Visit note: steel service centre, plate shop.

They want a CNC gantry plasma and flame cutter, 4 m gauge, sold with its own 6 m track. It needs two powered heads, one plasma and one oxy-fuel, and nine torches for cutting strips. The cutting table is already there: it stands between the rails, with its top 350 mm above the floor.

**The work**
- Both powered heads must reach all of a 2 x 3.5 m plate. Now and then a plate is 2.7 m wide, for one head only. The heads never cut different shapes at the same time.
- Flame cutting up to 120 mm thick. Strips from 100 mm wide; widths change about once a shift.
- Contours within 0.5 mm, rapid moves at 10 m/min.

**The place**
- The bay is 5.5 m wide with 2.5 m clear height. A 2 t hoist must lift the assembled gantry.
- Supply is 220 V single phase, 3.5 kW at most. Gas hoses end in G3/8 unions to ISO 3253. Every flame torch needs flashback protection to ISO 5175.
- Two shifts, in metal dust and spatter. Cut parts tip up and get hit.

They run the machine themselves and pay for every repair. Their fitter wants wear parts he can order by catalogue number, and a knock should not cost a plasma torch. No head may sink when the power fails. A stop button must be within reach at the front and at the back.

**Price and making**
The target is 40,000 euro ex works, without plasma source and table, at 100 machines a year. We are a plate and sheet fabricator with a machine shop. Our laser takes 3 m of plate, our mill about 2 m in one setting, and there is no money for casting or moulding tools.

## Design

**1. What the brief sets**

I allow 1,450 kg for the moving gantry, an estimate. Accelerating it at 0.5 m/s² takes 725 N, and 1% rolling resistance adds 142 N. Mean wheel load is 1,450 x 9.81 / 4 = 3.6 kN. The hard parts are a straight 4 m span, two sides that stay square, and guides that survive dust.

**2. A beam on two driven trucks**

A cantilever from one rail would free one side of the table. I compare both with a welded box 300 mm square with 10 mm walls (I = 1.63 x 10⁸ mm⁴) carrying 1,000 kg spread over 4 m. On two trucks it sags 0.24 mm; as a cantilever, 2.3 mm. Two trucks win. A 200 mm box would sag 0.85 mm and could not carry guide rails 210 mm apart.

The laser stops at 3 m, so each wall is a 3,000 and a 1,480 mm plate. Two walls are joined at one place and two at another, 1,520 mm away. A rolled tube would save welding, but nine inner ribs could not be fitted. Guide and rack seats are welded on, the beam is stress relieved, and the seats are milled in two settings.

One motor with a cross shaft would save a servo. A 30 mm shaft, 4 m long, at 64 N m would twist 0.8 mm at the pinion's pitch circle, and it would run over the table. Each truck therefore has its own motor and limit switch. Homing each side on its own cam squares the gantry.

**3. Guide one rail, let the other float**

Four eccentric cam followers grip the right rail's head. The left truck has none, because two guided rails would jam as the gauge varies. Each truck has two hardened 200 mm wheels, 1,160 mm apart, each on two sealed 6207 bearings: 1.8 kN per bearing on average. Peel shims between the wheels' cheeks and the truck floors bring all four wheels to bear. Brass scrapers clear the rails.

**4. Drives without play in the racks**

| Axis | Needed | Available at rated torque |
|---|---|---|
| Travel | about 870 N in all | 2.4 N m x 30, less losses = 64 N m; / 0.02 m = 3,200 N a side |
| Cross | 60 N to accelerate 60 kg at 1 m/s², plus friction and chains | 34 N m / 0.02 m = 1,700 N |
| Each lift | about 100 N for a 10 kg ram and torch | about 520 N |

Force does not settle the 750 W travel motors; the 400 W cross unit would also move the gantry. The rest is reserve.

At 3,000 rpm, a 30:1 gearbox and a 20-tooth, module 2 pinion give 100 x 125.7 mm = 12.6 m/min. A fixed pinion needs play, which shows at every reversal. Here a spring draws each pinion into its rack:

- Travel: teeth push apart with 3,200 x tan 20° = 1,165 N; the spring holds 1,650 N.
- Cross: 619 N against 990 N. This flange pivots on the rack's pitch line, so thrust does not turn it.

In an overload, a sleeve stops the spring rod after 1 mm, so the teeth stay engaged. The track racks face sideways, so dust does not settle in them.

**5. One cross motor for two heads**

The heads never cut different shapes, so a second servo, gearbox and drive would spend money against the price target for nothing. The plasma carriage is driven; the flame carriage is clamped to a steel band, 600 mm away. The band is 45 x 0.15 mm. Round 100 mm pulleys it bends at 210,000 x 0.15 / 100 = 315 MPa, and a stuck carriage at rated thrust adds 1,700 / 6.75 = 252 MPa. The preload comes on top; it and the band's fatigue life are still to be worked out.

Each carriage rides on four size 25 blocks. With all 30 kg at the torch, 375 mm out, the couple is 110 N m / 0.21 m = 525 N per pair of blocks.

**6. Heads that hold height and survive a knock**

A 24 V gear motor turns a 5 mm lead ball screw: 500 rpm gives 42 mm/s. A ball screw runs back under load, so each motor has a power-off brake: 0.2 N m x 6 x 2π / 0.005 m = 1,500 N. Stroke is 200 mm.

The plasma torch sits on three cone points under three springs of about 36 N. In its weakest direction it gives way at about 108 N x 20.5 / 175 = 13 N at the tip, and two switches report it. The flame torch has no breakaway.

**7. Strips set by hand**

Widths change once a shift, so nine motors would not pay. Nine aluminium saddles slide on a 60 x 20 mm bar behind the beam, each locked by one knob. Saddles are 76 mm wide, which sets the least spacing.

**8. Hoses, power and stops**

Supplies come through a floor chain beside the right rail. Two chains on the beam serve the carriages, and a smaller one arches over each lifter. The 27 strip hoses hang from trolleys on a high track, since these torches stand still across the beam while cutting.

The servos take 1,900 W and the 24 V supply 480 W, leaving 1.1 kW for losses. A filter fan keeps the cabinet above outside pressure. Three stop buttons, one on the console and one on a post at each truck's rear end, act on a safety relay.

**Making, at 100 a year**

- Trucks, beam and brackets: S235, laser cut and welded; mating seats faced afterwards.
- Housings and covers: laser cut sheet, mostly folded and powder coated.
- Wheels: 42CrMo4, turned, induction hardened, ground where they fit.
- Carriage and lifter plates: 6061, laser cut, then drilled or bored.
- Saddles: sawn from a 6063 extrusion. Drop rods: sawn bright bar.
- Bought by catalogue number: racks, pinions, guides, bearings, servos, gearboxes, ball screws, torches, valves and chains.

**Assembly and service**

1. Level the pads; lay, dowel and clip the rails; fit racks and stops.
2. Fit wheels and drives to the painted trucks; set them on the rails.
3. Bolt down the beam with sixteen M16 bolts. Its 18 mm holes allow squaring.
4. Fit guides, rack and pulleys, then carriages, lifters and band.
5. Add strip torches, gas panel, cabinet and console, then chains and hoses.
6. Leak test and trial cuts.

Travel motors are reached through a hatch in each truck.

**Check against the brief**

| Target | Verdict |
|---|---|
| Both heads over 2 x 3.5 m | Met: 2.4 x 4.2 m in common |
| One head over 2.7 m | Met: 3.0 m each, with the plate placed to suit |
| 120 mm plate | Height met: strip tips rise to 160 mm above the table, the flame tip to 205 mm; the cut itself to be tested |
| 100 mm strips | Met by the saddles, 76 mm; hose slack to be tested |
| 10 m/min | Met: 12.6 by gearing |
| 0.5 mm contours | To be tested |
| 5.5 m bay, 2.5 m height | Size met: about 4.9 m and 2.23 m. Safety missed so far: the 0.3 m left on each side can crush a person. Pressure-sensitive bumpers as wide as the moving parts and ahead of them, the console too, at both ends of each truck, must stop the drives; their give is to be worked out. Only the travel chain's loop runs ahead of the right rear bumper, which must pass above the chain; the loop's push on a leg is to be tested. The model below has neither these bumpers nor the lifting lugs, and both hold up its release |
| 2 t hoist | Missed so far: the 1,450 kg estimate is within it, but the gantry has no lifting points; the beam needs four lugs, their place and size to be worked out for slings that fit under 2.5 m |
| 220 V, 3.5 kW | Met by the sum above; to be measured |
| ISO 3253 and ISO 5175 | Met by the bought unions and arresters |
| No sinking head | Met: 1,500 N brake against about 100 N |
| Two shifts in dust and spatter | Not shown: the beam's guides have only their blocks' wipers, and the flame ram has no bellows. Their life is to be tested; if they wear early, both need covers |
| Plasma torch survives a knock | To be tested: the tip yields 30 mm, and stopping from 10 m/min at 0.5 m/s² would take 28 mm before any delay, plus up to (4 x 1.2 - 3.5) x 175 / 20.5 = 11 mm until a switch of 4 mm range and 20% hysteresis, set at 3.5 mm, trips. A touch therefore brakes the axes at 2 m/s²: 7 mm, for 1,450 x 2 = 2,900 N of the 6,400 N there, which leaves 30 - 11 - 7 = 12 mm, or 72 ms, for the delay |
| Stops front and back | Front met on the right, at the console. Missed so far on the left, over 4 m from that button: the left truck's front end needs one too, which the model lacks; this also holds up its release. The back is to be tested. On the festoon posts the buttons would sit about 0.8 m in from the trucks' outer faces, and an arm reaches about 0.7 m. Each therefore has a post on a truck's rear end, 35 mm in from that face and just over 1 m above the floor, where their reach is to be tested |
| Catalogue wear parts | Met: bearings, guides, racks, pinions and torches are catalogue parts, the pinions as hardened stock gears with finished bores. Wheels and scrapers come from us, so we keep them in stock under part numbers |
| 40,000 euro | Not costed: parts and hours must be priced before release; the shared cross drive, hand-set saddles and lack of casting and moulding tools serve it |

One trade-off I accept, and two risks that stay open:

- The strip torches run 1,000 mm behind the powered heads, so both groups share only 3.2 m of plate length.
- If the left truck sticks, the right drive at rated thrust puts 3,200 x 4 / 1.59 = 8 kN on the side rollers at each end, and peak thrust would double that. The drives therefore trip on following error; this needs a test, and the rollers' rating must first be checked against both loads.
- The plasma lead's own pull may trip the light breakaway; also to be tested, with a clamp on the chain post to take that pull, which is still to be drawn.

design.py (build123d, millimetres) builds the pieces and their assembly, and ends with product, the parts list, where each made piece names the folder of its shop programs. Part 1 of 5:

FILE: design.py
"""Gantry plasma and flame plate cutter: 4 m gauge, two powered stations, nine strip torches, on a 6 m track."""

import math
from collections import namedtuple
from functools import cache

from build123d import *


RIGHT, LEFT, BACK, FRONT, UP, DOWN = (1, 0, 0), (-1, 0, 0), (0, 1, 0), (0, -1, 0), (0, 0, 1), (0, 0, -1)
STANDING, HANGING = (Align.CENTER, Align.CENTER, Align.MIN), (Align.CENTER, Align.CENTER, Align.MAX)
CUT = Mode.SUBTRACT

# ISO metric threads: coarse pitch, clearance hole, counterbore
PITCH = {3: 0.5, 4: 0.7, 5: 0.8, 6: 1, 8: 1.25, 10: 1.5, 12: 1.75, 16: 2}
CLEAR = {3: 3.4, 4: 4.5, 5: 5.5, 6: 6.6, 8: 9, 10: 11, 12: 13.5, 16: 17.5}
SUNK = {5: 10, 6: 11, 8: 15}
CLINCH = {4: 5.4, 5: 6.4}  # holes for self-clinching nuts
sheet, bend_r = 2, 2  # covers and housings
seat_grip, journal_grip = 0.02, 0.008  # interference of a bearing's ring that turns: outer (M6), inner (k5)
pin_grip, pin_play = 0.02, 0.02  # a dowel's reamed hole, under and over its size

# Track: the gantry is sold with it and cannot travel without it
gauge = 4000
module, backlash, mesh_in = 2, 0.05, 0.1  # a spring draws each pinion this much past its pitch line, which closes the backlash
tooth_pitch = math.pi * module
rack_teeth, rack_h, rack_w = 160, 20, 20
rack_l = rack_teeth * tooth_pitch
rack_holes = (-375, -125, 125, 375)
pad_l, pad_w, pad_t, clip_x, anchor_x = 290, 120, 20, 80, 115
rail_l, rail_h, rail_head, rail_foot = 2 * rack_l, 150, 68, 132  # 50 kg/m section, machined
rail_top = pad_t + rail_h
rail_count, track_rack_count, rack_sink = 3, 5, 18  # a rack length bridges each joint of the rails
clip_h, clip_screw = 24, (14, 7.5)  # a side screw in each clip lines the rail up
fish_size, fish_z, fish_holes, rail_web = (320, 45, 12), 61, (40, 120), 16
rail_pin, rail_pin_at = (12, 40), (-18, rail_h - 22)
track_start = -150 * tooth_pitch
track_end = track_start + rail_count * rail_l
track_rack_z = rail_top - 33
pad_ys = [min(max(track_start + k * rail_l / 3, track_start + pad_w / 2), track_end - pad_w / 2) for k in range(3 * rail_count + 1)]
stop_t, stop_holes, stop_buffer_z = 20, (rail_top - 40, rail_top - 15), 212
track_buffer, cross_buffer = (50, 30, 10, 18), (40, 40, 8, 11)  # diameter, height, thread, stud
travel_range = (-30, 4175)
cam_t, cam_h, cam_l = 4, 107, 100
cam_lead = 17  # each switch trips just past the range's end, and stays pressed as far as the buffer

# Trucks: x outward from the rail, y along it
Truck = namedtuple("Truck", "width nose toe apron")
main, idle = Truck(300, 500, 360, 120), Truck(250, 475, 500, 190)
truck_l, skirt_z, seat_z, seat_l = 1720, 250, 845, 400
side_t, skin_t, skin_r, floor_t, seat_t = 10, 6, 8, 15, 20
seat_stock, truck_top = 25, seat_z - 3  # seats and beam feet are faced after welding
floor_z, deck_l, deck_t = 310, 260, 15
foot_hole, seat_bolts = 18, [(x, y) for x in (-90, -30, 30, 90) for y in (-180, 180)]
cover_inset, scraper_holes, scraper_z, scraper_t = 18, (-32, 32), 205, 6
wheel_d, wheel_w, wheel_y = 200, 76, 580
wheel_bearing, wheel_float = (35, 72, 17), 0.1  # 6207; its inner ring stands still, and slides on the axle
axle_z, axle_play = rail_top + wheel_d / 2, 0.02
ring_w, cheek_l, cheek_h, cheek_t, cheek_bolt = 7, 140, 75, 25, 50
shim_t = 1  # peeled until all four wheels bear
cheek_x = wheel_w / 2 + ring_w + cheek_t / 2
roller_d, roller_hole, bridge_l, bridge_t, bridge_y, bridge_z = 35, 20, 70, 15, 795, 174
roller_x = rail_head / 2 + roller_d / 2 + 0.05
inlet_w, inlet_h, inlet_z, inlet_t = 115, 160, 700, 4
inlet_ports = [(38, 30), (38, 80), (38, 130), (85, 130), (85, 80), (85, 30)]  # fuel, two oxygens; mains, plasma lead, plasma signals
inlet_screws, inlet_ends = [(45, 30), (45, 100)], (30, -28)
inlet_thread, tail_l = (16.66, 1.337, 10), 24  # G3/8, ISO 3253
hatch, hatch_lap, hatch_glands = (-55, 110, 390, 620), 15, [(85, 531), (85, 579)]  # to the travel motor
junction_at, junction_size, junction_screws = (-270, 395), (80, 100, 55), (-58, 58)

# Travel drives
pinion_teeth, gear_w, gear_l, gear_ratio = 20, 20, 32, 30  # a stock gear, with a bore for each shaft
mesh_reach = rack_h - module + module * pinion_teeth / 2 - mesh_in  # from a rack's back to its pinion's axis
gear_z = track_rack_z - gear_w / 2
pinion_x = rail_head / 2 + mesh_reach
motor_way = (27, -45, 58)  # the notch in deck and floor that the drive stands in
drive_t, drive_z, drive_x, drive_tongue, drive_fork = 20, 202, (10, 200), 68, -24
slide_y, slide_xs, slide_holes, slide_block_holes = 85, (0, 75), (-25, 35, 95), 26
lug_x, lug_t = -25, 10
mesh_spring = dict(wire=6, outer=32, active_coils=5, free_length=63, fitted_length=52)  # 1650 N, against 1165 N from the teeth at rated thrust
mesh_lift, sleeve_d, sleeve_bore, sleeve_thread, rod_top = 1, 16, 10.5, 15, 70  # under more, a sleeve stops the pinion with 3 of its 4 mm still in the rack
guard_x, guard_z, guard_screws, pan_x, pan_top = 160, (114, drive_z + drive_t), (170, 190), 58, drive_z - 6
trip_x, trip_y, trip_z = 182, -drive_tongue - sheet - 16, 160
Servo = namedtuple("Servo", "flange pilot circle screw shaft length")
Gearbox = namedtuple("Gearbox", "length nose nose_l circle screw shaft shaft_l key keyway")
travel_servo, cross_servo = Servo(80, 70, 90, 5, 19, 185), Servo(60, 50, 70, 4, 14, 110)  # 750 W and 400 W
travel_gearbox, cross_gearbox = Gearbox(180, 50, 50, 70, 6, 20, 44, 6, 12.8), Gearbox(110, 40, 26, 52, 5, 14, 34, 5, 9.3)

# Beam
beam_x, beam_s, beam_t = (-2320, 2160), 300, 10
beam_z = seat_z + seat_t + beam_s / 2
beam_top, beam_front, beam_back = beam_z + beam_s / 2, -beam_s / 2, beam_s / 2
beam_long = 3000  # each wall is two plates with staggered butt welds
beam_short = beam_x[1] - beam_x[0] - beam_long
rib_t, rib_xs = 8, [-2000 + 500 * k for k in range(9)]
# The welded beam is stress relieved, and its seats are then milled straight
guide_l, guide_x, guide_dz, guide_seat, guide_shoulder = 3840, -20, 105, (40, 15), 3
guide_rail = (23, 22)  # size 25 profile rail
seat_halves = 2  # the beam is milled in two settings, a length of seat in each
guide_holes = [60 * (k + 0.5) for k in range(-32, 32)]
guide_y = beam_front - guide_seat[1]
rack_seat, rack_seat_over, cross_rack_count, cross_rack_z = (20, 30), 2, 4, beam_top + 15
band_w, band_t, band_d, band_y, band_reach = 45, 0.15, 100, -140, 62  # 320 MPa round the pulleys
band_xs = (beam_x[0] - beam_t - band_reach, beam_x[1] + beam_t + band_reach)
band_lug_t, band_gap, pulley_slot = 10, 56, (12, 12.4)
housing_r, housing_screws_x = 64, 20  # lugs, guard and the beam end's tongue shut each pulley in
jack_x, jack_t, jack_z = 16, 12, 8  # two screws push the left pulley outward and tension the band
bracket_t, bracket_xs, bracket_holes = 15, (-1690, -1200, -350, 350, 1200, 1690), (60, 220)
post_pad, post_pad_z, post_bolts = (60, 190, 20), 1060, (-60, 60)

# Carriages: x from the station's middle, v forward from the carriage plate
station_xs = (-1020, -1620)  # plasma, flame
cross_range = (-200, 2800)  # each torch stops 18 short of its truck
cross_rack_x = station_xs[0] + 140 * tooth_pitch
block_h, block_xs, block_holes = 40, (-46, 46), 35  # size 25 profile rail
plate_w, plate_t, plate_z = 180, 15, (850, 1460)
cross_ends = lambda past: [x + end + way * (plate_w / 2 + past) for x, end, way in zip(station_xs[::-1], cross_range, (-1, 1))]
cross_trip_xs = [station_xs[0] + end + way * (plate_w / 2 + 2) for end, way in zip(cross_range, (-1, 1))]  # they trip before the buffers
cross_trip_y = -85
plate_back = guide_y - block_h
plate_front = plate_back - plate_t
buffer_lug_t, buffer_y, buffer_z, buffer_room = 20, plate_back - plate_t / 2, beam_top, 4  # the buffers meet the carriage plates' edges, above the guide blocks, and stall the drive before a torch meets its truck
buffer_xs = cross_ends(buffer_room + cross_buffer[1])
hood_t, hood_top, hood_low, hood_back, hood_screws = 5, 1465, 1235, (40, 125), (1270, 1430)
clamp_x, clamp_h, clamp_mounts, clamp_screws = (52, 150), 100, [(70, -30), (70, 30)], [(125, -30), (125, 30)]
jaw_t = 10
cross_pinion_y = beam_front + rack_seat[0] + mesh_reach
shelf_z, shelf_t, shelf_back, shelf_screws = 1198, 12, -50, (-72, 72)
flange_t, flange_screws, draw_x = 20, [(x, y) for x in (-50, 50) for y in (-140, -70)], 68
flange_z = shelf_z + shelf_t
# The flange swings on a pin that stands on the rack's pitch line, so that thrust does not turn it
pivot_at, pivot_d, pivot_bush = (-66, cross_pinion_y - module * pinion_teeth / 2), 16, 20
float_d, float_hole, float_play = 10, 13, 0.1
cross_spring = dict(wire=4, outer=26, active_coils=6, free_length=64, fitted_length=mesh_spring["fitted_length"])  # 990 N at the pinion, against 620 N at rated thrust
valve_block_y, valve_block_screws, pilot_ports = -130, [(-50, 0), (50, 0)], [(34, 22), (34, 5)]  # pilot gas, spark

# Lifters
lifter_w, lifter_d, lifter_z, lifter_end_t, lifter_back_t, cap_z = 96, 100, (855, 1235), 15, 12, (1236, 1384)
lifter_top = lifter_z[1] + lifter_end_t
lifter_mounts = [(x, z) for x in (-38, 38) for z in (915, 1170)]
lifter_end_screws, lifter_cover_vs = (-38, 38), (36, 88)
slide_h = 28  # size 15 profile rail, with its block
ram_w, ram_d, ram_holes, ram_blocks = 35, 30, (-9, 9), (32, 112)  # the blocks' middles, below the ram's top
ram_v = lifter_back_t + slide_h + ram_d / 2
lift_rail_l, lift_rail_holes = 376, [60 * (k - 2.5) for k in range(6)]
table_z, lift_stroke, lift_low, lift_overrun = 350, 200, 1005, 4  # the cutting table's top; the ram's top at its lowest
ram_zs, ram_ls = (530, 700), (490, 430)
lift_ranges = [(lift_low - z - l, lift_low - z - l + lift_stroke) for z, l in zip(ram_zs, ram_ls)]  # neither tip goes below the table's top
screw_v, screw_lead, screw_low, screw_bearing = 84, 5, 965, (8, 22, 11)  # it hangs from one double-row angular contact bearing
motor_v, screw_seat = screw_v - 36, screw_bearing[1] + 0.01
keeper_points = [(x, -screw_v) for x in (-15.5, 15.5)]  # two washers hold the bearing down
nut_d, nut_bracket_t, nut_holes = 24, 12, [(x * 16 * math.cos(math.radians(30)), y * 8) for x in (-1, 1) for y in (-1, 1)]
lift_motor_holes, lift_spacer_l, spacer_d, lift_pulley_d = 49.5, 28, 8, 18.3  # 60 frame gear motor; 3M pulleys of 20 teeth
nut_bracket = (34, 30, 101)  # half width, back and front
lift_trip_x, lift_trip_zs, lift_trip_holes = 28, (lift_low, lift_low + lift_stroke + nut_bracket_t), [(-4, -14), (4, -24)]
lift_pin = (8, 40)
lift_pins = [(-26, z + way * (lift_overrun + lift_pin[0] / 2)) for z, way in zip(lift_trip_zs, (-1, 1))]  # they stop the nut bracket
lift_plug = (40, 1330)
arm_t, arm_w, torch_v, chain_post, chain_post_v, chain_post_screws = 20, 60, 320, (90, 12), 259, (-20, 20)
arm_screws, arm_pins, arm_pin = [(x, y) for x in (-11, 11) for y in (-9, 9)], [(-12, 0), (12, 0)], (5, 20)
bellows_screws = (-40, 40)
breakaway_d, breakaway_t, breakaway_h, breakaway_hub, breakaway_r, breakaway_gap, plasma_d = 104, 18, 40, 52, 41, 6, 38
breakaway_floor = 3  # under each spring; the torch tilts 10 degrees, 30 at its tip, before anything meets
breakaway_spring = dict(wire=1.5, outer=14, active_coils=10, free_length=54, fitted_length=40)
plasma_tip_z, plasma_l = 365, 325
torch_d, torch_tip_z, torch_l, torch_ports, holder_reach = 32, 480, 458, (-22, 0, 22), 102
torch_thread, arrester_l = (13.16, 1.337, 10), 62  # G1/4, ISO 3253
hose_z = torch_tip_z + torch_l + arrester_l
igniter_x, igniter_z, igniter_bar_t = 75, 555, 12
igniter_bar_w, igniter_bar_end = 52, 16
probe_y, probe_z, probe_top = -50, torch_tip_z + 12, 640  # a capacitive ring tells the flame torch's height; its stem stands in front, clear of the truck

# Drag chains: width, height, bend radius, fixed run, moving run, lift of the fixed and of the moving end
Chain = namedtuple("Chain", "w h r fixed moving fixed_lift moving_lift")
chain_pitch, chain_y, chain_foot = 66, 15, 20
loop_xs, arch_zs = (660, -1840), (1580, 1630)
plasma_chain, flame_chain = Chain(120, 60, 160, 590, 1600, 2, 22), Chain(120, 60, 160, 1640, 140, 2, 22)
plasma_arch, flame_arch = Chain(100, 50, 135, 150, 840, 25, 30), Chain(100, 50, 135, 200, 620, 25, 30)
loop_z = beam_top + plasma_chain.fixed_lift + plasma_chain.h / 2 + plasma_chain.r
arch_v = plasma_arch.fixed_lift + plasma_arch.h / 2 + plasma_arch.r
# The travel chain brings the supplies from a plate on the floor, and goes with the track
travel_chain, trough_t, trough_y, trough_size = Chain(120, 60, 160, 80, 2140, 2, 2), 4, (2560, 5060), (140, 45)
travel_loop = (2330, 2740, trough_t + travel_chain.fixed_lift + travel_chain.h / 2 + travel_chain.r)
supply_y, supply_lanes = 2340, (46, 30, 14, -44, -22, -2)
tow_y, tow_z = travel_loop[1] - travel_chain.moving - chain_foot, travel_loop[2] + travel_chain.r - travel_chain.h / 2 - travel_chain.moving_lift
tow_t, tow_w, tow_screws = 6, 80, [(tow_y + y, tow_z + 50) for y in (-22, 22)]

# Strip torches, festoon and gas
strip_xs = (-1225, -1050, -850, -650, -430, -215, -100, 120, 400)  # set by hand
strip_y, strip_range = 460, (table_z + 10 - torch_tip_z, table_z + 160 - torch_tip_z)  # plate to 150 thick
bar_l, bar_h, bar_t, bar_r, bar_y, bar_z = 3420, 60, 20, 2, 320, 1050
saddle_w, saddle_h, saddle_back, saddle_low, saddle_set_z = 76, 90, 56, -85, -50
drop_d, drop_l, drop_z, drop_play, socket_s, socket_h = 20, 335, 700, 0.03, 36, 40
post_s, post_wall, post_xs, post_z, post_arm_y = 50, 5, (-1350, 1350), (970, 2075), (140, 490)
post_y = beam_back + post_pad[2] + post_s / 2
post_flange, post_flange_t = 90, 6
stop_box, stop_box_z, stop_box_screws = (70, 70, 55), 550, (-43, 43)  # a stop button on a post at each truck's rear end, this far above its nose
stop_post = (stop_box[0], 610, 12)
stop_post_y = truck_l / 2 - stop_box[2] - 30 - stop_post[2]  # the button ends flush with the truck
festoon_x, festoon_s, hook_z = (-1960, 1940), 40, 1955
hose_loop, hose_sag, sagging = 90, 180, (6, 7)  # these torches' hoses hang in a loop behind the beam, which lets the nine spread evenly over 3200
trolley_xs = (-1220, -1075, -870, -765, -660, -570, -435, -285, -125, 90, 345)
manifold_x, manifold_y, manifold_zs, manifold_d, manifold_wall, stand_t = (-780, -320), 230, (1270, 1362, 1454), 28, 5, 10
manifold_thread, taper_stand_off, stand_xs, stand_w = 16, 4, (manifold_x[0] + 10, manifold_x[1] - 10 - stand_t), 78
valve_x = manifold_x[1] + taper_stand_off
cock_xs = [-180 + 45 * k for k in range(9)]
gas_x, gas_z, gas_depth, gas_screws = (1500, 1860), (1350, 1865), 130, (1400, 1815)
gas_leg_xs = (gas_x[0] - post_s / 2, gas_x[1] + post_s / 2)
gas_columns, dial_z, regulator_z, regulator_tails = (-120, 0, 120), 1803, 1626, [(14, 8), (-14, 8), (0, -15)]

# Cabinet
cabinet_x, cabinet_y, cabinet_z, cabinet_lip = (310, 1300), (160, 410), (beam_top, 1735), 25
cabinet_mid = (sum(cabinet_x) / 2, sum(cabinet_z) / 2)
gasket_w, gasket_t = 20, 2  # closed-cell foam, 3 thick before the door presses it
cabinet_lip_screws = [(x, z * (cabinet_z[1] - cabinet_mid[1] - 16)) for x in (-450, -225, 0, 225, 450) for z in (-1, 1)]
cabinet_jamb_x = (cabinet_x[1] - cabinet_x[0] - cabinet_lip) / 2 - sheet
cabinet_door_screws = cabinet_lip_screws + [(-cabinet_jamb_x, 0), (cabinet_jamb_x, 0)]
panel_w, panel_h, panel_t, panel_rise = 900, 480, 3, 20
panel_y = cabinet_y[0] + sheet + panel_rise
drive_xs, height_xs, device_z, device_tabs = (430, 520, 610), (730, 840), 1590, (-88, 88)
din_at, din_l, din_screws = (860, 1370), 770, (-372, 0, 372)
board_at, board_size, board_holes, board_hole = (1080, 1590), (200, 100, 1.6), [(x, y) for x in (-95, 0, 95) for y in (-45, 45)], 3.2
standoff_l, standoff_hole, board_supply_x = 12, 4.2, -80
relay_xs = [-54 + 14 * k for k in range(4)] + [12 + 14 * k for k in range(6)]
entry_y, entry_z, entry_holes = 300, 1237, [(y, z) for z in (0, -24, 24) for y in (-44, -22, 0, 22, 44)]
entry_screws = [(-68, 0), (68, 0)]
fan_at, fan_holes = (290, 1610), 105
panel_earth, door_earth = (830, 1280), (0, 150)
tower_at, tower_screws, tower_z, tower_lamp, tower_hole = (365, 240), [(-26, 0), (26, 0)], 2040, (50, 63), 18

# Console
console_x, console_w, console_z, console_y = 2060, 555, (1173, 2015), (-980, -700)
desk_y, desk_z, desk_top, desk_lip_z = -1130, 1328, 1445, 1305
desk_angle = math.degrees(math.atan2(desk_top - desk_z, console_y[0] - desk_y))
console_floor_t, console_lip = 3, 30
console_jamb_x, console_jamb_zs = (console_w - console_lip) / 2 - sheet, (1460, 1728)
console_lip_screws = [[(x, z) for x in (-230, 0, 230)] for z in (console_z[1] - 20, console_z[0] + 20)]  # in shell and floor
console_door_screws = sum(console_lip_screws, []) + [(x * console_jamb_x, z) for x in (-1, 1) for z in console_jamb_zs]
column_s, column_wall, column_at = 120, 5, (2080, -790)
column_flange, column_flange_t = (-260, 220, -215, 85), 10  # it carries the console's floor out to its walls
column_bolts = [(x, y) for x in (-220, 180) for y in (-65, 65)]
cnc_at, cnc_size, cnc_screws = (-42, 1710), (384, 516), [(x, z) for x in (-183, 183) for z in (-230, 0, 230)]
button_x, button_strip, button_strip_z = 230, (80, 480), 1752
lamp_zs, button_zs, stop_z = (1940, 1876), (1756, 1693), 1553
switch_panel, switch_lip, switch_screws = (425, 115), 12, [(x, y) for x in (-204, 204) for y in (-44, 49)]
desk_lamps, desk_alarm, desk_knobs = [(-177, 30), (-147, 30), (-37, 30)], (160, -12), [(44, 5), (92, 5)]
desk_toggles = [(x, -15) for x in (-177, -147, -110, -73, -37, -5)] + [(142, 30), (182, 30)]
drawer_size, drawer_zs, drawer_fronts = (531, 220, 50), (1178, 1238), ((1174, 1236), (1238, 1303))
handle_l, handle_zs = 110, (1201, 1250)
drawer_out, runner, runner_z, runner_holes, runner_screws = 140, (10, 200, 27), 28, (35, 165), (25, 175)  # ball slides
catch_d, catch_t = 16, 8
partition_y = desk_y + drawer_size[1] + catch_t  # the drawers' room is shut off from the wiring
isolator_at, terminal_z, terminal_h, terminal_screws = (-880, 1500), 1346, 70, (-92, 92)
console_glands = [(y, 1290) for y in (-790, -850, -730)]  # controls, mains in, mains out
console_earth, console_door_earth = (-745, 1420), (200, 1400)


# ---------------------------------------------------------------- features

def spot(x=0, y=0, z=0, up=UP, along=None):
    """A place whose z points the way up."""
    return Location(Plane((x, y, z), x_dir=along or (BACK if up[0] else RIGHT), z_dir=up))


def square(size):
    return [(x * size / 2, y * size / 2) for x in (-1, 1) for y in (-1, 1)]


def polar(radius, angles):
    return [(radius * math.cos(math.radians(a)), radius * math.sin(math.radians(a))) for a in angles]


def diagonals(circle):
    return square(circle / math.sqrt(2))


def outline(corners, plane=Plane.XY):
    """A sketch through corners (x, y) or (x, y, radius)."""
    if sum(a[0] * b[1] - a[1] * b[0] for a, b in zip(corners, corners[1:] + corners[:1])) < 0:
        corners = corners[::-1]
    with BuildSketch(plane) as s:
        Polygon(*[c[:2] for c in corners], align=None)
        for c in corners:
            if len(c) > 2:
                fillet(s.vertices().sort_by_distance((c[0], c[1], 0))[0], c[2])
    return s.sketch


def mirrored(half):
    return half + [(-c[0], *c[1:]) for c in half[::-1]]


def oblong(x0, x1, y0, y1, r=0):
    return [(x, y, r) if r else (x, y) for x, y in ((x0, y0), (x1, y0), (x1, y1), (x0, y1))]


def folded(path, plane=Plane.XY, t=sheet, r=bend_r):
    """The section of a bent sheet that lies to the left of path."""
    ways = [(Vector(*b) - Vector(*a)).normalized() for a, b in zip(path, path[1:])]
    near, far = [], []
    for k, p in enumerate(path):
        a, b = ways[max(k - 1, 0)], ways[min(k, len(ways) - 1)]
        shift = Vector(-a.Y - b.Y, a.X + b.X) * (t / (1 + a.dot(b)))
        turn = a.cross(b).Z
        radii = ((), ()) if abs(turn) < 1e-9 else ((r + t,), (r,)) if turn > 0 else ((r,), (r + t,))
        near.append((*p, *radii[0]))
        far.append((p[0] + shift.X, p[1] + shift.Y, *radii[1]))
    return outline(near + far[::-1], plane)


def block(x0, x1, y0, y1, z0, z1, mode=Mode.ADD):
    with Locations((min(x0, x1), min(y0, y1), min(z0, z1))):
        Box(abs(x1 - x0), abs(y1 - y0), abs(z1 - z0), align=Align.MIN, mode=mode)


def boss(d, z0, z1, face=Pos(), points=((0, 0),), mode=Mode.ADD):
    with Locations(*[face * Pos(*p, min(z0, z1)) for p in points]):
        Cylinder(d / 2, abs(z1 - z0), align=STANDING, mode=mode)


def drill(face, points, d, depth):
    """Holes into the face, whose z points out of the metal."""
    boss(d, -depth, 0, face, points, CUT)


def tap(face, points, m, depth):
    """Blind threads, drilled two pitches deeper."""
    drill(face, points, m, depth)
    drill(face, points, m - PITCH[m], depth + 2 * PITCH[m])


def counterbore(face, points, m, depth):
    drill(face, points, CLEAR[m], depth)
    drill(face, points, SUNK[m], m + 0.5)


def countersink(face, points, d, depth, mouth):
    drill(face, points, d, depth)
    with Locations(*[face * Pos(*p) for p in points]):
        Cone(d / 2, mouth / 2, (mouth - d) / 2, align=HANGING, mode=CUT)


def bored(face, point, d, depth):
    """A bored hole with its lead-in."""
    countersink(face, [point], d, depth, d + 1)


def turn(profile, mode=Mode.ADD):
    """Revolves corners (diameter, z) about z."""
    revolve(outline([(c[0] / 2, *c[1:]) for c in profile], Plane.XZ), Axis.Z, mode=mode)


def hexagon(flats, z0, z1, mode=Mode.ADD):
    extrude(outline(polar(flats / math.sqrt(3), range(0, 360, 60)), Plane.XY.offset(z0)), z1 - z0, mode=mode)


def tray(w, d, h, walls="LRFB"):
    """A sheet pan on z = 0, w by d outside, with the walls named: left, right, front, back."""
    edge = sheet + bend_r
    x0, x1 = -w / 2 + edge * ("L" in walls), w / 2 - edge * ("R" in walls)
    y0, y1 = -d / 2 + edge * ("F" in walls), d / 2 - edge * ("B" in walls)
    across = [(-w / 2, h)] * ("L" in walls) + [(-w / 2, 0), (w / 2, 0)] + [(w / 2, h)] * ("R" in walls)
    along = [(-d / 2, h)] * ("F" in walls) + [(-d / 2, 0), (d / 2, 0)] + [(d / 2, h)] * ("B" in walls)
    extrude(folded(across, Plane.XZ.offset(-y1 + sheet)), y1 - y0 - 2 * sheet)
    extrude(folded(along, Plane.YZ.offset(x0 + sheet)), x1 - x0 - 2 * sheet)


def spur(teeth):
    """Involute teeth of 20 degrees, the first on +x."""
    r, pressure = module * teeth / 2, math.radians(20)
    base, tip, root = r * math.cos(pressure), r + module, r - 1.25 * module
    involute = lambda a: math.tan(a) - a
    half = lambda q: (tooth_pitch / 2 - backlash) / (2 * r) + involute(pressure) - involute(math.acos(min(base / q, 1)))
    start = max(base, root + 0.6)
    radii = [start + (tip - start) * k / 4 for k in range(5)]
    point = lambda q, a: (q * math.cos(a), q * math.sin(a))
    foot = half(start) + 0.35 / root
    with BuildLine() as tooth:
        Line(point(root, -foot), point(start, -half(start)))
        Spline(*[point(q, -half(q)) for q in radii])
        ThreePointArc(point(tip, -half(tip)), point(tip, 0), point(tip, half(tip)))
        Spline(*[point(q, half(q)) for q in radii[::-1]])
        Line(point(start, half(start)), point(root, foot))
        ThreePointArc(point(root, foot), point(root, math.pi / teeth), point(root, 2 * math.pi / teeth - foot))
    return Face(Wire([edge.rotate(Axis.Z, 360 * k / teeth) for k in range(teeth) for edge in tooth.edges()]))


# ---------------------------------------------------------------- standard parts

CAP_HEAD = {3: (5.5, 2.5), 4: (7, 3), 5: (8.5, 4), 6: (10, 5), 8: (13, 6), 10: (16, 8), 12: (18, 10), 16: (24, 14)}
BUTTON_HEAD = {3: (5.7, 2), 4: (7.6, 2.5), 5: (9.5, 3), 6: (10.5, 4), 8: (14, 5)}
NUT = {4: (7, 3.2, 2), 5: (8, 4.7, 2.7), 8: (13, 6.8, 4), 10: (16, 8.4, 5), 12: (18, 10.8, 6), 16: (24, 14.8, 8)}
WASHER = {"ISO7089 M16": (17, 30, 3), "ISO7093 M4": (4.3, 12, 1), "ISO7093 M5": (5.3, 15, 1.2), "ISO7093 M6": (6.4, 18, 1.6), "ISO7093 M10": (10.5, 30, 2.5)}


@cache
def make_fastener(name):
    """A screw, nut, washer, dowel or threaded rod by its designation."""
    kind, size = name.split()
    m, length = ([int(float(v)) for v in size.lstrip("M").split("x")] + [0])[:2]
    with BuildPart() as p:
        if name in WASHER:
            boss(WASHER[name][1], 0, WASHER[name][2])
            boss(WASHER[name][0], 0, WASHER[name][2], mode=CUT)
        elif kind in ("ISO4032", "ISO4035"):
            hexagon(NUT[m][0], 0, NUT[m][1 + (kind == "ISO4035")])
            boss(m, 0, m, mode=CUT)
        elif kind == "CLINCH":
            body = {4: 7.9, 5: 8.7}[m]
            turn([(m, -0.9), (CLINCH[m], -0.9), (CLINCH[m], 0), (body, 0), (body, 2), (m, 2)])
        elif kind == "ISO2338":
            turn([(0, 0), (0.8 * m, 0), (m, m / 10), (m, length - m / 10), (0.8 * m, length), (0, length)])
        elif kind == "STUD":
            boss(m, 0, length)
        elif kind == "STANDOFF":
            boss(standoff_hole, 0, length)
            boss(m, 0, length, mode=CUT)
        else:
            boss(m, -length, 0)
        if kind == "ISO4762":
            turn([(0, 0), (CAP_HEAD[m][0], 0), (CAP_HEAD[m][0], 0.9 * m), (CAP_HEAD[m][0] - m / 5, m), (0, m)])
            hexagon(CAP_HEAD[m][1], 0.45 * m, m, CUT)
        elif kind == "ISO7380":
            turn([(0, 0), (BUTTON_HEAD[m][0], 0), (BUTTON_HEAD[m][0], 0.1 * m), (0.9 * m, 0.55 * m), (0, 0.55 * m)])
            hexagon(BUTTON_HEAD[m][1], 0.2 * m, m, CUT)
        elif kind == "ISO10642":
            turn([(0, 0), (2.24 * m, 0), (m, -0.62 * m), (0, -0.62 * m)])
            hexagon(BUTTON_HEAD[m][1], -0.4 * m, 0, CUT)
        elif kind == "ISO4017":
            hexagon(NUT[m][0], 0, 0.625 * m)
        elif kind == "ISO4026":
            hexagon(m / 2, -m / 3, 0, CUT)
    return p.part


def bush(bore, outside, length):
    with BuildPart() as p:
        boss(outside, 0, length)
        boss(bore, 0, length, mode=CUT)
    return p.part


def bearing_ring(seat, race, width):
    edge = seat + math.copysign(0.8, race - seat)
    with BuildPart() as p:
        turn([(race, 0), (edge, 0), (seat, 0.4), (seat, width - 0.4), (edge, width), (race, width)])
    return p.part


def make_bearing_inner(size):
    return bearing_ring(size[0], size[0] + 0.32 * (size[1] - size[0]), size[2])


def make_bearing_outer(size):
    return bearing_ring(size[1], size[0] + 0.32 * (size[1] - size[0]) + 0.1, size[2])


def coil(spring):
    return bush(spring["outer"] - 2 * spring["wire"], spring["outer"], spring["fitted_length"])


def make_mesh_spring():
    return coil(mesh_spring)


def make_cross_spring():
    return coil(cross_spring)


def make_breakaway_spring():
    return coil(breakaway_spring)


def make_buffer(d, h, m, stud):
    with BuildPart() as p:
        turn([(0, 0), (d, 0), (d, h, 4), (0, h)])
        boss(m, -stud, 0)
    return p.part


# ---------------------------------------------------------------- track

def make_rail():
    head, foot, web = rail_head / 2, rail_foot / 2, rail_web / 2
    with BuildPart() as p:
        extrude(outline(mirrored([(foot, 0), (foot, 12), (46, 12), (web, 28, 12), (web, 95, 12), (head, 105), (head, rail_h - 1), (head - 1, rail_h)]), Plane.XZ), rail_l / 2, both=True)
        face, points = spot(-head, 0, track_rack_z - pad_t, LEFT), [(y, 0) for y in rack_screws(3) if abs(y) < rail_l / 2]
        drill(face, points, CLEAR[6], rail_head)
        drill(face, points, SUNK[6], rack_sink)
        drill(spot(web, 0, fish_z, RIGHT), [(end * (rail_l / 2 - y), 0) for end in (-1, 1) for y in fish_holes], CLEAR[12], rail_web)
        for way, fit in ((FRONT, pin_play), (BACK, -pin_grip)):
            drill(spot(rail_pin_at[0], way[1] * rail_l / 2, rail_pin_at[1], way), [(0, 0)], rail_pin[0] + fit, rail_pin[1] / 2 + 2)
            for z in stop_holes:
                tap(spot(0, way[1] * rail_l / 2, z - pad_t, way), [(0, 0)], 10, 20)
    return p.part


def make_fishplate():
    """Two bolts pass through it, and the two of the plate opposite screw into it."""
    length, h, t = fish_size
    with BuildPart() as p:
        block(-length / 2, length / 2, -h / 2, h / 2, 0, t)
        drill(spot(z=t), [(x, 0) for x in fish_holes], CLEAR[12], t)
        drill(spot(z=t), [(-x, 0) for x in fish_holes], 12, t)
    return p.part


def make_rail_pad():
    with BuildPart() as p:
        extrude(outline(oblong(-pad_l / 2, pad_l / 2, -pad_w / 2, pad_w / 2, 8)), pad_t)
        drill(spot(z=pad_t), [(-clip_x, 0), (clip_x, 0)], 12, pad_t)
        drill(spot(z=pad_t), [(-anchor_x, -30), (anchor_x, 30)], 20, pad_t)  # floor anchors
        drill(spot(z=pad_t), [(-anchor_x, 30), (anchor_x, -30)], 12, pad_t)  # levelling screws, taken out after grouting
    return p.part


def make_rail_clip():
    """It stands on its heel and on the rail's foot, so its bolt presses the toe down."""
    with BuildPart() as p:
        extrude(outline([(-12, 1), (11, 1), (11, 0), (18, 0), (18, clip_h, 5), (-30, clip_h, 8), (-30, 12), (-12, 12)], Plane.XZ), 22, both=True)
        drill(spot(z=clip_h), [(0, 0)], CLEAR[12], clip_h)
        drill(spot(18, up=RIGHT), [clip_screw], 8, 30)
    return p.part


def rack_middles(count):
    return [(k + 0.5 - count / 2) * rack_l for k in range(count)]


def rack_screws(count):
    return [x + hole for x in rack_middles(count) for hole in rack_holes]


@cache
def rack_length():
    """Module 2; its back on z = 0. Each end lies 0.1 short of a tooth gap's middle, to set the pitch across the joint."""
    gap = lambda z: (tooth_pitch / 2 + backlash) / 2 + (z - rack_h + module) * math.tan(math.radians(20))
    root, end = rack_h - 2.25 * module, rack_l / 2 - 0.1
    teeth = [(k * tooth_pitch + x - rack_l / 2, z) for k in range(rack_teeth) for x, z in ((gap(root), root), (gap(rack_h), rack_h), (tooth_pitch - gap(rack_h), rack_h), (tooth_pitch - gap(root), root))]
    with BuildPart() as p:
        extrude(outline([(-end, 0), (-end, root), *teeth, (end, root), (end, 0)], Plane.XZ), rack_w / 2, both=True)
        drill(spot(up=DOWN), [(x, 0) for x in rack_holes], 6, 12)
    return p.part


def make_rack_set(count):
    length = rack_length()
    with BuildPart() as p:
        with Locations(*[(x, 0) for x in rack_middles(count)]):
            add(length, clean=False)
    return p.part


def make_end_stop():
    with BuildPart() as p:
        extrude(outline(oblong(-rail_head / 2, rail_head / 2, stop_holes[0] - 20, stop_buffer_z + 30, 8)), stop_t)
        drill(spot(z=stop_t), [(0, z) for z in stop_holes], CLEAR[10], stop_t)
        drill(spot(z=stop_t), [(0, stop_buffer_z)], track_buffer[2], stop_t)
    return p.part


def make_limit_cam():
    with BuildPart() as p:
        extrude(folded([(0, cam_h), (0, 0), (70, 0)], Plane.XZ, cam_t, cam_t), cam_l / 2, both=True)
        for end in (-1, 1):
            extrude(outline([(end * 20, cam_h), (end * cam_l / 2, cam_h - 16), (end * cam_l / 2, cam_h)], Plane.YZ), cam_t, mode=CUT)
        drill(spot(z=cam_t), [(45, -28), (45, 28)], CLEAR[10], cam_t)  # floor anchors
    return p.part


def make_chain_trough():
    half, h = trough_size[0] / 2, trough_size[1]
    with BuildPart() as p:
        extrude(folded([(-half, h), (-half, 0), (half, 0), (half, h)], Plane.XZ.offset(-trough_y[1]), trough_t, trough_t), trough_y[1] - trough_y[0])
        drill(spot(z=trough_t), [(x, travel_loop[1] - travel_chain.fixed - chain_foot) for x in chain_screws(travel_chain)], 5, trough_t)
        drill(spot(z=trough_t), [(0, trough_y[0] + 25), (0, trough_y[1] - 25)], CLEAR[10], trough_t)  # floor anchors
    return p.part


# ---------------------------------------------------------------- trucks

hatch_screws = [(y, z) for y in (hatch[0] - 8, hatch[1] + 8) for z in (hatch[2] + 30, hatch[3] - 30)]
junction_points = [(junction_at[0], junction_at[1] + z) for z in junction_screws]


def truck_side(truck, outer):
    end, face = truck_l / 2, spot(z=side_t)
    skirt = [(end - 110, skirt_z, 10), (end - 110, truck.apron, 10), (end, truck.apron)] if truck is main else [(end, skirt_z)]
    with BuildPart() as p:
        extrude(outline(mirrored([*skirt, (end, truck.nose), (truck.toe, truck.nose, skin_r), (seat_l / 2, truck_top)])), side_t)
        if outer:
            extrude(outline(oblong(*hatch, 20)), side_t, mode=CUT)
            drill(face, hatch_screws, 5, side_t)
        if outer and truck is main:
            drill(face, [(y, inlet_z + z) for y, z in inlet_screws] + tow_screws, 8, side_t)
            drill(face, junction_points, 5, side_t)
    return p.part


def truck_skin(truck):
    slope = Vector(truck.toe - seat_l / 2, truck.nose - truck_top).normalized()
    slope *= -skin_t * slope.Y / slope.X  # its inner edge meets the seat, and the weld fills the groove
    with BuildPart() as p:
        extrude(folded([(truck_l / 2, truck.nose), (truck.toe, truck.nose), (seat_l / 2 + slope.X, truck_top + slope.Y)], Plane.YZ, skin_t, skin_r), truck.width / 2 - side_t, both=True)
    return p.part


def cover_screws(truck):
    return [(x * (truck.width / 2 - side_t - cover_inset), z) for x in (-1, 1) for z in (skirt_z + cover_inset + 5, truck.nose - cover_inset - 10)]


def truck_end(truck):
    half = truck.width / 2 - side_t
    low = [(62, rail_top + 3, 5), (62, truck.apron), (half, truck.apron)] if truck is main else [(50, truck.apron, 6), (50, skirt_z, 6), (half, skirt_z)]
    with BuildPart() as p:
        extrude(outline(mirrored([*low, (half, truck.nose - skin_t)])), side_t)
        drill(spot(z=side_t), cover_screws(truck), 6, side_t)
        drill(spot(z=side_t), [(x, scraper_z) for x in scraper_holes], 8, side_t)  # with play, to set the scraper on the rail
    return p.part


def motor_notch(t):
    extrude(outline(oblong(motor_way[0], main.width, *motor_way[1:], 6)), t, mode=CUT)


def truck_floor(truck):
    half, end = truck.width / 2 - side_t, truck_l / 2 - side_t
    with BuildPart() as p:
        block(-half, half, -end, end, 0, floor_t)
        for y in (-wheel_y, wheel_y):
            extrude(outline(oblong(-wheel_w / 2 - 3, wheel_w / 2 + 3, y - wheel_d / 2, y + wheel_d / 2, 8)), floor_t, mode=CUT)
            drill(spot(0, y, floor_t), [(x * cheek_x, s * cheek_bolt) for x in (-1, 1) for s in (-1, 1)], 12, floor_t)
            extrude(outline(oblong(35 - half, half - 35, y * 0.45 - 150, y * 0.45 + 150, 40)), floor_t, mode=CUT)
        motor_notch(floor_t)
    return p.part


def truck_seat(truck):
    half = truck.width / 2 - side_t
    with BuildPart() as p:
        block(-half, half, -seat_l / 2, seat_l / 2, 0, seat_t)
        drill(spot(z=seat_t), seat_bolts, 16, seat_t)
        drill(spot(z=seat_t), [(0, 0)], 140, seat_t)
    return p.part


def truck_deck(truck):
    half = truck.width / 2 - side_t
    with BuildPart() as p:
        block(-half, half, -deck_l / 2, deck_l / 2, 0, deck_t)
        drill(spot(z=deck_t), [(x, y) for x in slide_holes for y in (-slide_y, slide_y)], 4, deck_t)
        motor_notch(deck_t)
    return p.part


def nose_cover(truck):
    with BuildPart() as p:
        extrude(outline(oblong(-truck.width / 2, truck.width / 2, skirt_z, truck.nose, 3)), sheet)
        drill(spot(z=sheet), cover_screws(truck), CLEAR[6], sheet)
    return p.part


def make_main_truck_side():
    return truck_side(main, False)


def make_main_truck_outer_side():
    return truck_side(main, True)


def make_idle_truck_side():
    return truck_side(idle, False)


def make_idle_truck_outer_side():
    return truck_side(idle, True)


def make_main_truck_skin():
    return truck_skin(main)


def make_idle_truck_skin():
    return truck_skin(idle)


def make_main_truck_end():
    return truck_end(main)


def make_idle_truck_end():
    return truck_end(idle)


def make_main_truck_floor():
    return truck_floor(main)


def make_idle_truck_floor():
    return truck_floor(idle)


def make_main_truck_seat():
    return truck_seat(main)


def make_idle_truck_seat():
    return truck_seat(idle)


def make_main_truck_deck():
    return truck_deck(main)


def make_idle_truck_deck():
    return truck_deck(idle)


def make_main_nose_cover():
    return nose_cover(main)


def make_idle_nose_cover():
    return nose_cover(idle)


def make_motor_hatch():
    with BuildPart() as p:
        extrude(outline(oblong(*[edge + way * hatch_lap for edge, way in zip(hatch, (-1, 1, -1, 1))], 8)), sheet)
        drill(spot(z=sheet), hatch_screws, CLEAR[5], sheet)
        drill(spot(z=sheet), hatch_glands, 22.5, sheet)
    return p.part


def wall_box(size, holes):
    """A box with its lid and two lugs, its back on z = 0."""
    w, h, depth = size
    extrude(outline(oblong(-w / 2, w / 2, -h / 2, h / 2, 6)), depth - 12)
    extrude(outline(oblong(0.5 - w / 2, w / 2 - 0.5, 0.5 - h / 2, h / 2 - 0.5, 5.5)), depth)
    block(-9, 9, holes[0] - 7, holes[1] + 7, 0, 4)
    drill(spot(z=4), [(0, y) for y in holes], CLEAR[5], 4)


def make_junction_box():
    with BuildPart() as p:
        wall_box(junction_size, junction_screws)
    return p.part


def make_tow_arm():
    """x from the truck's side, z from the floor."""
    reach = travel_loop[0] + travel_chain.w / 2 - gauge / 2 - main.width / 2
    with BuildPart() as p:
        extrude(folded([(0, tow_screws[0][1] + 20), (0, tow_z - tow_t), (reach, tow_z - tow_t)], Plane.XZ.offset(-tow_y), tow_t, tow_t), tow_w / 2, both=True)
        drill(spot(tow_t, up=RIGHT), tow_screws, CLEAR[8], tow_t)
        drill(spot(reach - travel_chain.w / 2, tow_y, tow_z), [(x, 0) for x in chain_screws(travel_chain)], 5, tow_t)
    return p.part


def make_scraper():
    with BuildPart() as p:
        extrude(outline(oblong(-45, 45, rail_top + 0.2, scraper_z + 15, 2)), scraper_t)
        drill(spot(z=scraper_t), [(x, scraper_z) for x in scraper_holes], 6, scraper_t)
    return p.part


def make_roller_bridge():
    with BuildPart() as p:
        block(side_t - main.width / 2, main.width / 2 - side_t, -bridge_l / 2, bridge_l / 2, 0, bridge_t)
        drill(spot(z=bridge_t), [(-roller_x, 0), (roller_x, 0)], roller_hole, bridge_t)
    return p.part


def make_side_roller():
    """Cam follower KRE35 with a socket at both ends, its shoulder on z = 0."""
    collar = roller_hole - 0.02
    with BuildPart() as p:
        turn([(0, -19.5), (roller_d - 2, -19.5), (roller_d, -18.5), (roller_d, -1.8), (roller_d - 2, -0.8), (27.6, -0.8), (27.6, 0), (collar, 0), (collar, 14), (16, 14), (16, 32.5), (0, 32.5)])
        hexagon(6, -19.5, -14.5, CUT)
        hexagon(6, 27.5, 32.5, CUT)  # set from above, through the gap behind the apron
    return p.part


def make_wheel():
    half, seat, width = wheel_w / 2, wheel_bearing[1] - seat_grip, wheel_bearing[2]
    side = [(64, half - width), (seat, half - width), (seat, half - 1), (seat + 2, half), (wheel_d - 4, half), (wheel_d, half - 2)]
    with BuildPart() as p:
        turn(side + [(d, -z) for d, z in side[::-1]])
    return p.part


def make_axle():
    (d, _, width), end = wheel_bearing, cheek_x + cheek_t / 2
    side = [(0, end), (d - 2, end), (d - axle_play, end - 1), (d - axle_play, wheel_w / 2 - width - wheel_float), (42, wheel_w / 2 - width - wheel_float)]
    with BuildPart() as p:
        turn(side + [(d, -z) for d, z in side[::-1]])
    return p.part


def make_axle_ring():
    return bush(wheel_bearing[0] + 0.5, 44, ring_w)


cheek_top = floor_z - shim_t - axle_z


def make_cheek_shim():
    with BuildPart() as p:
        block(-cheek_l / 2, cheek_l / 2, -cheek_t / 2, cheek_t / 2, 0, shim_t)
        drill(spot(z=shim_t), [(-cheek_bolt, 0), (cheek_bolt, 0)], CLEAR[12], shim_t)
    return p.part


def make_wheel_cheek():
    """The axle's bore on the origin."""
    top = cheek_top
    with BuildPart() as p:
        block(-cheek_l / 2, cheek_l / 2, top - cheek_h, top, -cheek_t / 2, cheek_t / 2)
        drill(spot(z=cheek_t / 2), [(0, 0)], wheel_bearing[0], cheek_t)
        chamfer(p.edges().filter_by(GeomType.CIRCLE), 0.4)
        drill(spot(y=top - cheek_h, up=FRONT), [(-cheek_bolt, 0), (cheek_bolt, 0)], CLEAR[12], cheek_h)
        drill(spot(y=top - cheek_h, up=FRONT), [(0, 0)], 8, cheek_h - top)
    return p.part


def make_inlet_plate():
    with BuildPart() as p:
        extrude(folded([(0, 70), (0, 0), (inlet_w, 0)], t=inlet_t, r=inlet_t), inlet_h)
        drill(spot(up=FRONT), inlet_ports, 22.5, inlet_t)
        drill(spot(inlet_t, up=RIGHT), inlet_screws, CLEAR[8], inlet_t)
    return p.part


def make_gas_inlet(fuel):
    """Bulkhead union with G3/8 at both ends, ISO 3253: right-hand for oxygen; left-hand, and notched to say so, for fuel."""
    with BuildPart() as p:
        hexagon(27, 0, 8)
        boss(22, -16, 0)
        boss(inlet_thread[0], *inlet_ends)
        boss(10, *inlet_ends, mode=CUT)
        if fuel:
            turn([(28, 4), (34, 2), (34, 6)], CUT)
    return p.part


def make_hose_tail(fuel):
    """Union nut and nipple, their seat on z = 0; that for fuel is left-hand, and notched."""
    with BuildPart() as p:
        hexagon(19, -inlet_thread[2], 4)
        boss(10, 4, tail_l)
        boss(inlet_thread[0], -inlet_thread[2], 0, mode=CUT)
        boss(7, 0, tail_l, mode=CUT)
        if fuel:
            turn([(19.5, -3), (23, -4), (23, -2)], CUT)
    return p.part


def make_inlet_connector(hollow):
    """A cable connector; that of the plasma lead passes its air."""
    with BuildPart() as p:
        hexagon(27, 0, 8)
        boss(26, 8, 30)
        boss(22, -28, 0)
        if hollow:
            boss(10, -28, 30, mode=CUT)
        else:
            boss(17, -28, -16, mode=CUT)
    return p.part


def make_ring_nut(m):
    with BuildPart() as p:
        hexagon(m + 5, 0, 4)
        boss(m, 0, 4, mode=CUT)
    return p.part


# ---------------------------------------------------------------- drives

def make_spring_lug():
    with BuildPart() as p:
        extrude(outline([(-35, skirt_z - drive_z - drive_t / 2), (-20, -18, 6), (20, -18, 6), (35, skirt_z - drive_z - drive_t / 2)]), lug_t)
        drill(spot(z=lug_t), [(0, 0)], CLEAR[10], lug_t)
    return p.part


def make_stop_sleeve():
    """Screwed up the rod until it touches and turned back by the lift; the nut then draws spring and washer down on it."""
    length = mesh_spring["fitted_length"] - mesh_lift
    with BuildPart() as p:
        boss(sleeve_d, 0, length)
        drill(spot(z=length), [(0, 0)], 10, length)
        drill(spot(z=length), [(0, 0)], sleeve_bore, length - sleeve_thread)
    return p.part


def profile_rail(width, height, length, holes, m):
    with BuildPart() as p:
        half = width / 2
        extrude(outline(mirrored([(half, 0), (half, 0.3 * height), (0.75 * half, 0.45 * height), (0.75 * half, 0.6 * height), (half, 0.75 * height), (half, height - 1), (half - 1, height)]), Plane.YZ), length / 2, both=True)
        drill(spot(z=height), [(x, 0) for x in holes], CLEAR[m], height)
        drill(spot(z=height), [(x, 0) for x in holes], CAP_HEAD[m][0] + 1, 1.5 * m)
    return p.part


def profile_block(rail_w, rail_h, width, height, length, holes, m):
    """Stands where it rides on a rail whose foot is on z = 0."""
    half = rail_w / 2 + 0.05
    with BuildPart() as p:
        block(-length * 0.35, length * 0.35, -width / 2, width / 2, 5, height)
        block(-length / 2, length / 2, 0.5 - width / 2, width / 2 - 0.5, 5, height - 1)  # end caps with wipers
        extrude(outline(mirrored([(half, 0), (half, 0.3 * rail_h), (0.75 * half + 0.05, 0.45 * rail_h), (0.75 * half + 0.05, 0.6 * rail_h), (half, 0.75 * rail_h - 0.05), (half, rail_h + 0.05)]), Plane.YZ), length / 2, both=True, mode=CUT)
        drill(spot(z=height), square(holes), m, m + 3)
    return p.part


def make_slide_rail():
    return profile_rail(15, 15, 160, [x - slide_holes[1] for x in slide_holes], 4)


def make_slide_block():
    return profile_block(15, 15, 34, slide_h, 61, slide_block_holes, 4)


slide_screws = [(x + a, y + b) for x in slide_xs for y in (-slide_y, slide_y) for a, b in square(slide_block_holes)]


def make_drive_plate():
    half = [(drive_x[0], 50, 8), (drive_fork, 50, 6), (drive_fork, 110, 8), (110, 110, 8), (135, drive_tongue, 20), (drive_x[1], drive_tongue, 4)]
    top = spot(z=drive_t)
    with BuildPart() as p:
        extrude(outline(half + [(c[0], -c[1], c[2]) for c in half[::-1]]), drive_t)
        bored(top, (pinion_x, 0), travel_gearbox.nose, drive_t)
        drill(top * Pos(pinion_x, 0), diagonals(travel_gearbox.circle), CLEAR[6], drive_t)
        drill(top, slide_screws, CLEAR[4], drive_t)
        tap(spot(drive_x[0], 0, drive_t / 2, LEFT), [(0, 0)], 10, 18)
        for way in (FRONT, BACK):
            tap(spot(0, way[1] * drive_tongue, drive_t / 2, way), [(x, 0) for x in guard_screws], 5, 10)
    return p.part


def pinion(gearbox, length, m):
    """Keyway toward +x, under a tooth; DIN 6885."""
    with BuildPart() as p:
        extrude(spur(pinion_teeth), gear_w)
        boss(34, gear_w, length)
        turn([(0, 0), (gearbox.shaft + 1, 0), (gearbox.shaft, 0.5), (gearbox.shaft, length - 0.5), (gearbox.shaft + 1, length), (0, length)], CUT)
        block(0, gearbox.keyway, -gearbox.key / 2, gearbox.key / 2, 0, length, CUT)
        drill(spot(0, 17, (gear_w + length) / 2, BACK), [(0, 0)], m, 17)
    return p.part


def make_travel_pinion():
    return pinion(travel_gearbox, gear_l, 6)


def make_cross_pinion():
    return pinion(cross_gearbox, gear_l, 5)


def make_gearbox(gearbox, servo):
    """Planetary gearbox, its mounting face on z = 0 and its shaft downward."""
    half = servo.flange / 2
    with BuildPart() as p:
        boss(gearbox.nose - 0.02, -gearbox.nose_l, 0)
        boss(servo.flange, 0, gearbox.length - 30)
        extrude(outline(oblong(-half, half, -half, half, 6), Plane.XY.offset(gearbox.length - 30)), 30)
        boss(gearbox.shaft + 5.1, -gearbox.nose_l, 20, mode=CUT)
        boss(servo.flange - 19.9, 20, gearbox.length - 49, mode=CUT)
        boss(servo.shaft + 12.1, gearbox.length - 49, gearbox.length, mode=CUT)
        drill(spot(z=gearbox.length), [(0, 0)], servo.pilot, 4)
        drill(spot(z=gearbox.length), diagonals(servo.circle), servo.screw, 14)
        drill(spot(up=DOWN), diagonals(gearbox.circle), gearbox.screw, 12)
    return p.part


def make_gearbox_output(gearbox, servo):
    end = -gearbox.nose_l - gearbox.shaft_l
    with BuildPart() as p:
        boss(servo.flange - 20, 20.05, gearbox.length - 60)  # planet carriers
        boss(gearbox.shaft + 5, -gearbox.nose_l, 21)
        boss(gearbox.shaft - 0.02, end, 0)
        block(0, gearbox.keyway - 0.3, 0.01 - gearbox.key / 2, gearbox.key / 2 - 0.01, end + 2, -gearbox.nose_l - 3)
    return p.part


def make_gearbox_input(gearbox, servo):
    with BuildPart() as p:
        boss(servo.flange - 20, gearbox.length - 59.9, gearbox.length - 49.05)
        boss(servo.shaft + 12, gearbox.length - 50, gearbox.length - 6)
        boss(servo.shaft, gearbox.length - 32, gearbox.length, mode=CUT)
        block(0, servo.shaft / 2 + 2.5, -2.5, 2.5, gearbox.length - 32, gearbox.length, CUT)
    return p.part


def make_servo(servo):
    """AC servo with its encoder under the end cap; flange on z = 0, sockets toward -x."""
    half, cut = servo.flange / 2, servo.flange * 0.3
    with BuildPart() as p:
        boss(servo.pilot - 0.02, -3, 0)
        extrude(outline(oblong(-half, half, -half, half, 6)), 8)
        extrude(outline(mirrored([(half - cut, -half), (half, cut - half), (half, half - cut), (half - cut, half)]), Plane.XY.offset(8)), servo.length - 38)
        turn([(0, servo.length - 30), (servo.flange - 4, servo.length - 30), (servo.flange - 4, servo.length, 5), (0, servo.length)])
        for z in (servo.length - 48, servo.length - 16):
            block(-half - 12, 6 - half, -10, 10, z - 9, z + 9)
        boss(servo.shaft + 1.1, -3, 15, mode=CUT)
        boss(servo.flange / 2 + 0.6, 15, servo.length - 45, mode=CUT)
        drill(spot(z=8), diagonals(servo.circle), CLEAR[servo.screw], 8)
    return p.part


def make_servo_rotor(servo):
    with BuildPart() as p:
        boss(servo.flange / 2, 15.05, servo.length - 45.05)
        boss(servo.shaft + 1, -3, 16)
        boss(servo.shaft - 0.02, -30, 0)
        block(0, servo.shaft / 2 + 2.2, -2.49, 2.49, -28, -8)
    return p.part

def make_gear_guard():
    half, end = drive_tongue + sheet, drive_x[1] + 2 * sheet
    with BuildPart() as p:
        extrude(folded([(guard_x, -half), (end, -half), (end, half), (guard_x, half)], Plane.XY.offset(guard_z[0])), guard_z[1] - guard_z[0])
        drill(spot(0, -half, drive_z + drive_t / 2, FRONT), [(x, 0) for x in guard_screws], CLEAR[5], 2 * half)
        drill(spot(trip_x, -half, trip_z, FRONT), [(0, -18), (0, 18)], CLINCH[4], sheet)
    return p.part


def make_guard_pan():
    """Closes the guard from below, and reaches in to the rack on both sides of the pinion."""
    half, low = drive_tongue + sheet, guard_z[0] - sheet
    with BuildPart() as p:
        extrude(folded([(-half, pan_top), (-half, low), (half, low), (half, pan_top)], Plane.YZ.offset(pan_x)), guard_x - pan_x)
        block(guard_x, drive_x[1] + 2 * sheet, 6 - half, half - 6, low, guard_z[0])
    return p.part


def make_limit_switch():
    """Roller lever switch on z = 0, its roller toward -y."""
    with BuildPart() as p:
        extrude(outline(oblong(-14, 14, -27, 27, 3)), 22)
        block(-3, 3, -50, -26, 14, 19)
        boss(14, -5, 5, spot(0, -50, 16, RIGHT))
        drill(spot(z=22), [(0, -18), (0, 18)], CLEAR[4], 22)
    return p.part


def make_cross_switch():
    """Inductive switch on z = 0; it senses the motor shelf 5 above its cap."""
    with BuildPart() as p:
        extrude(outline(oblong(-27, 27, -12, 12, 3)), 22)
        boss(20, 22, 28)
        drill(spot(z=22), [(-18, 0), (18, 0)], CLEAR[4], 22)
    return p.part


# ---------------------------------------------------------------- beam

def beam_wall(length, width, tapped=()):
    """From x = 0; tapped holds (x, y, thread)."""
    with BuildPart() as p:
        block(0, length, -width / 2, width / 2, 0, beam_t)
        for x, y, m in tapped:
            drill(spot(z=beam_t), [(x, y)], m, beam_t)
    return p.part


def chain_screws(chain):
    return [side * (chain.w / 2 - 14) for side in (-1, 1)]


def make_long_web():
    return beam_wall(beam_long, beam_s)


def make_short_web():
    return beam_wall(beam_short, beam_s)


def make_long_bottom():
    return beam_wall(beam_long, beam_s - 2 * beam_t)


def make_short_bottom():
    return beam_wall(beam_short, beam_s - 2 * beam_t)


def make_long_top():
    ends = (loop_xs[0] - plasma_chain.fixed - chain_foot, loop_xs[1] + flame_chain.fixed + chain_foot)
    chains = [(x - beam_x[0], chain_y + y, 5) for x in ends for y in chain_screws(plasma_chain)]
    return beam_wall(beam_long, beam_s - 2 * beam_t, chains + [(cross_trip_xs[0] - beam_x[0] + x, cross_trip_y, 4) for x in (-18, 18)])


def make_short_top():
    return beam_wall(beam_short, beam_s - 2 * beam_t, [(cross_trip_xs[1] - beam_x[0] - beam_long + x, cross_trip_y, 4) for x in (-18, 18)])


def make_beam_rib():
    half = beam_s / 2 - beam_t
    with BuildPart() as p:
        extrude(outline(mirrored([(half - 15, -half), (half, 15 - half), (half, half - 15), (half - 15, half)])), rib_t)
        drill(spot(z=rib_t), [(0, 0)], 210, rib_t)
    return p.part
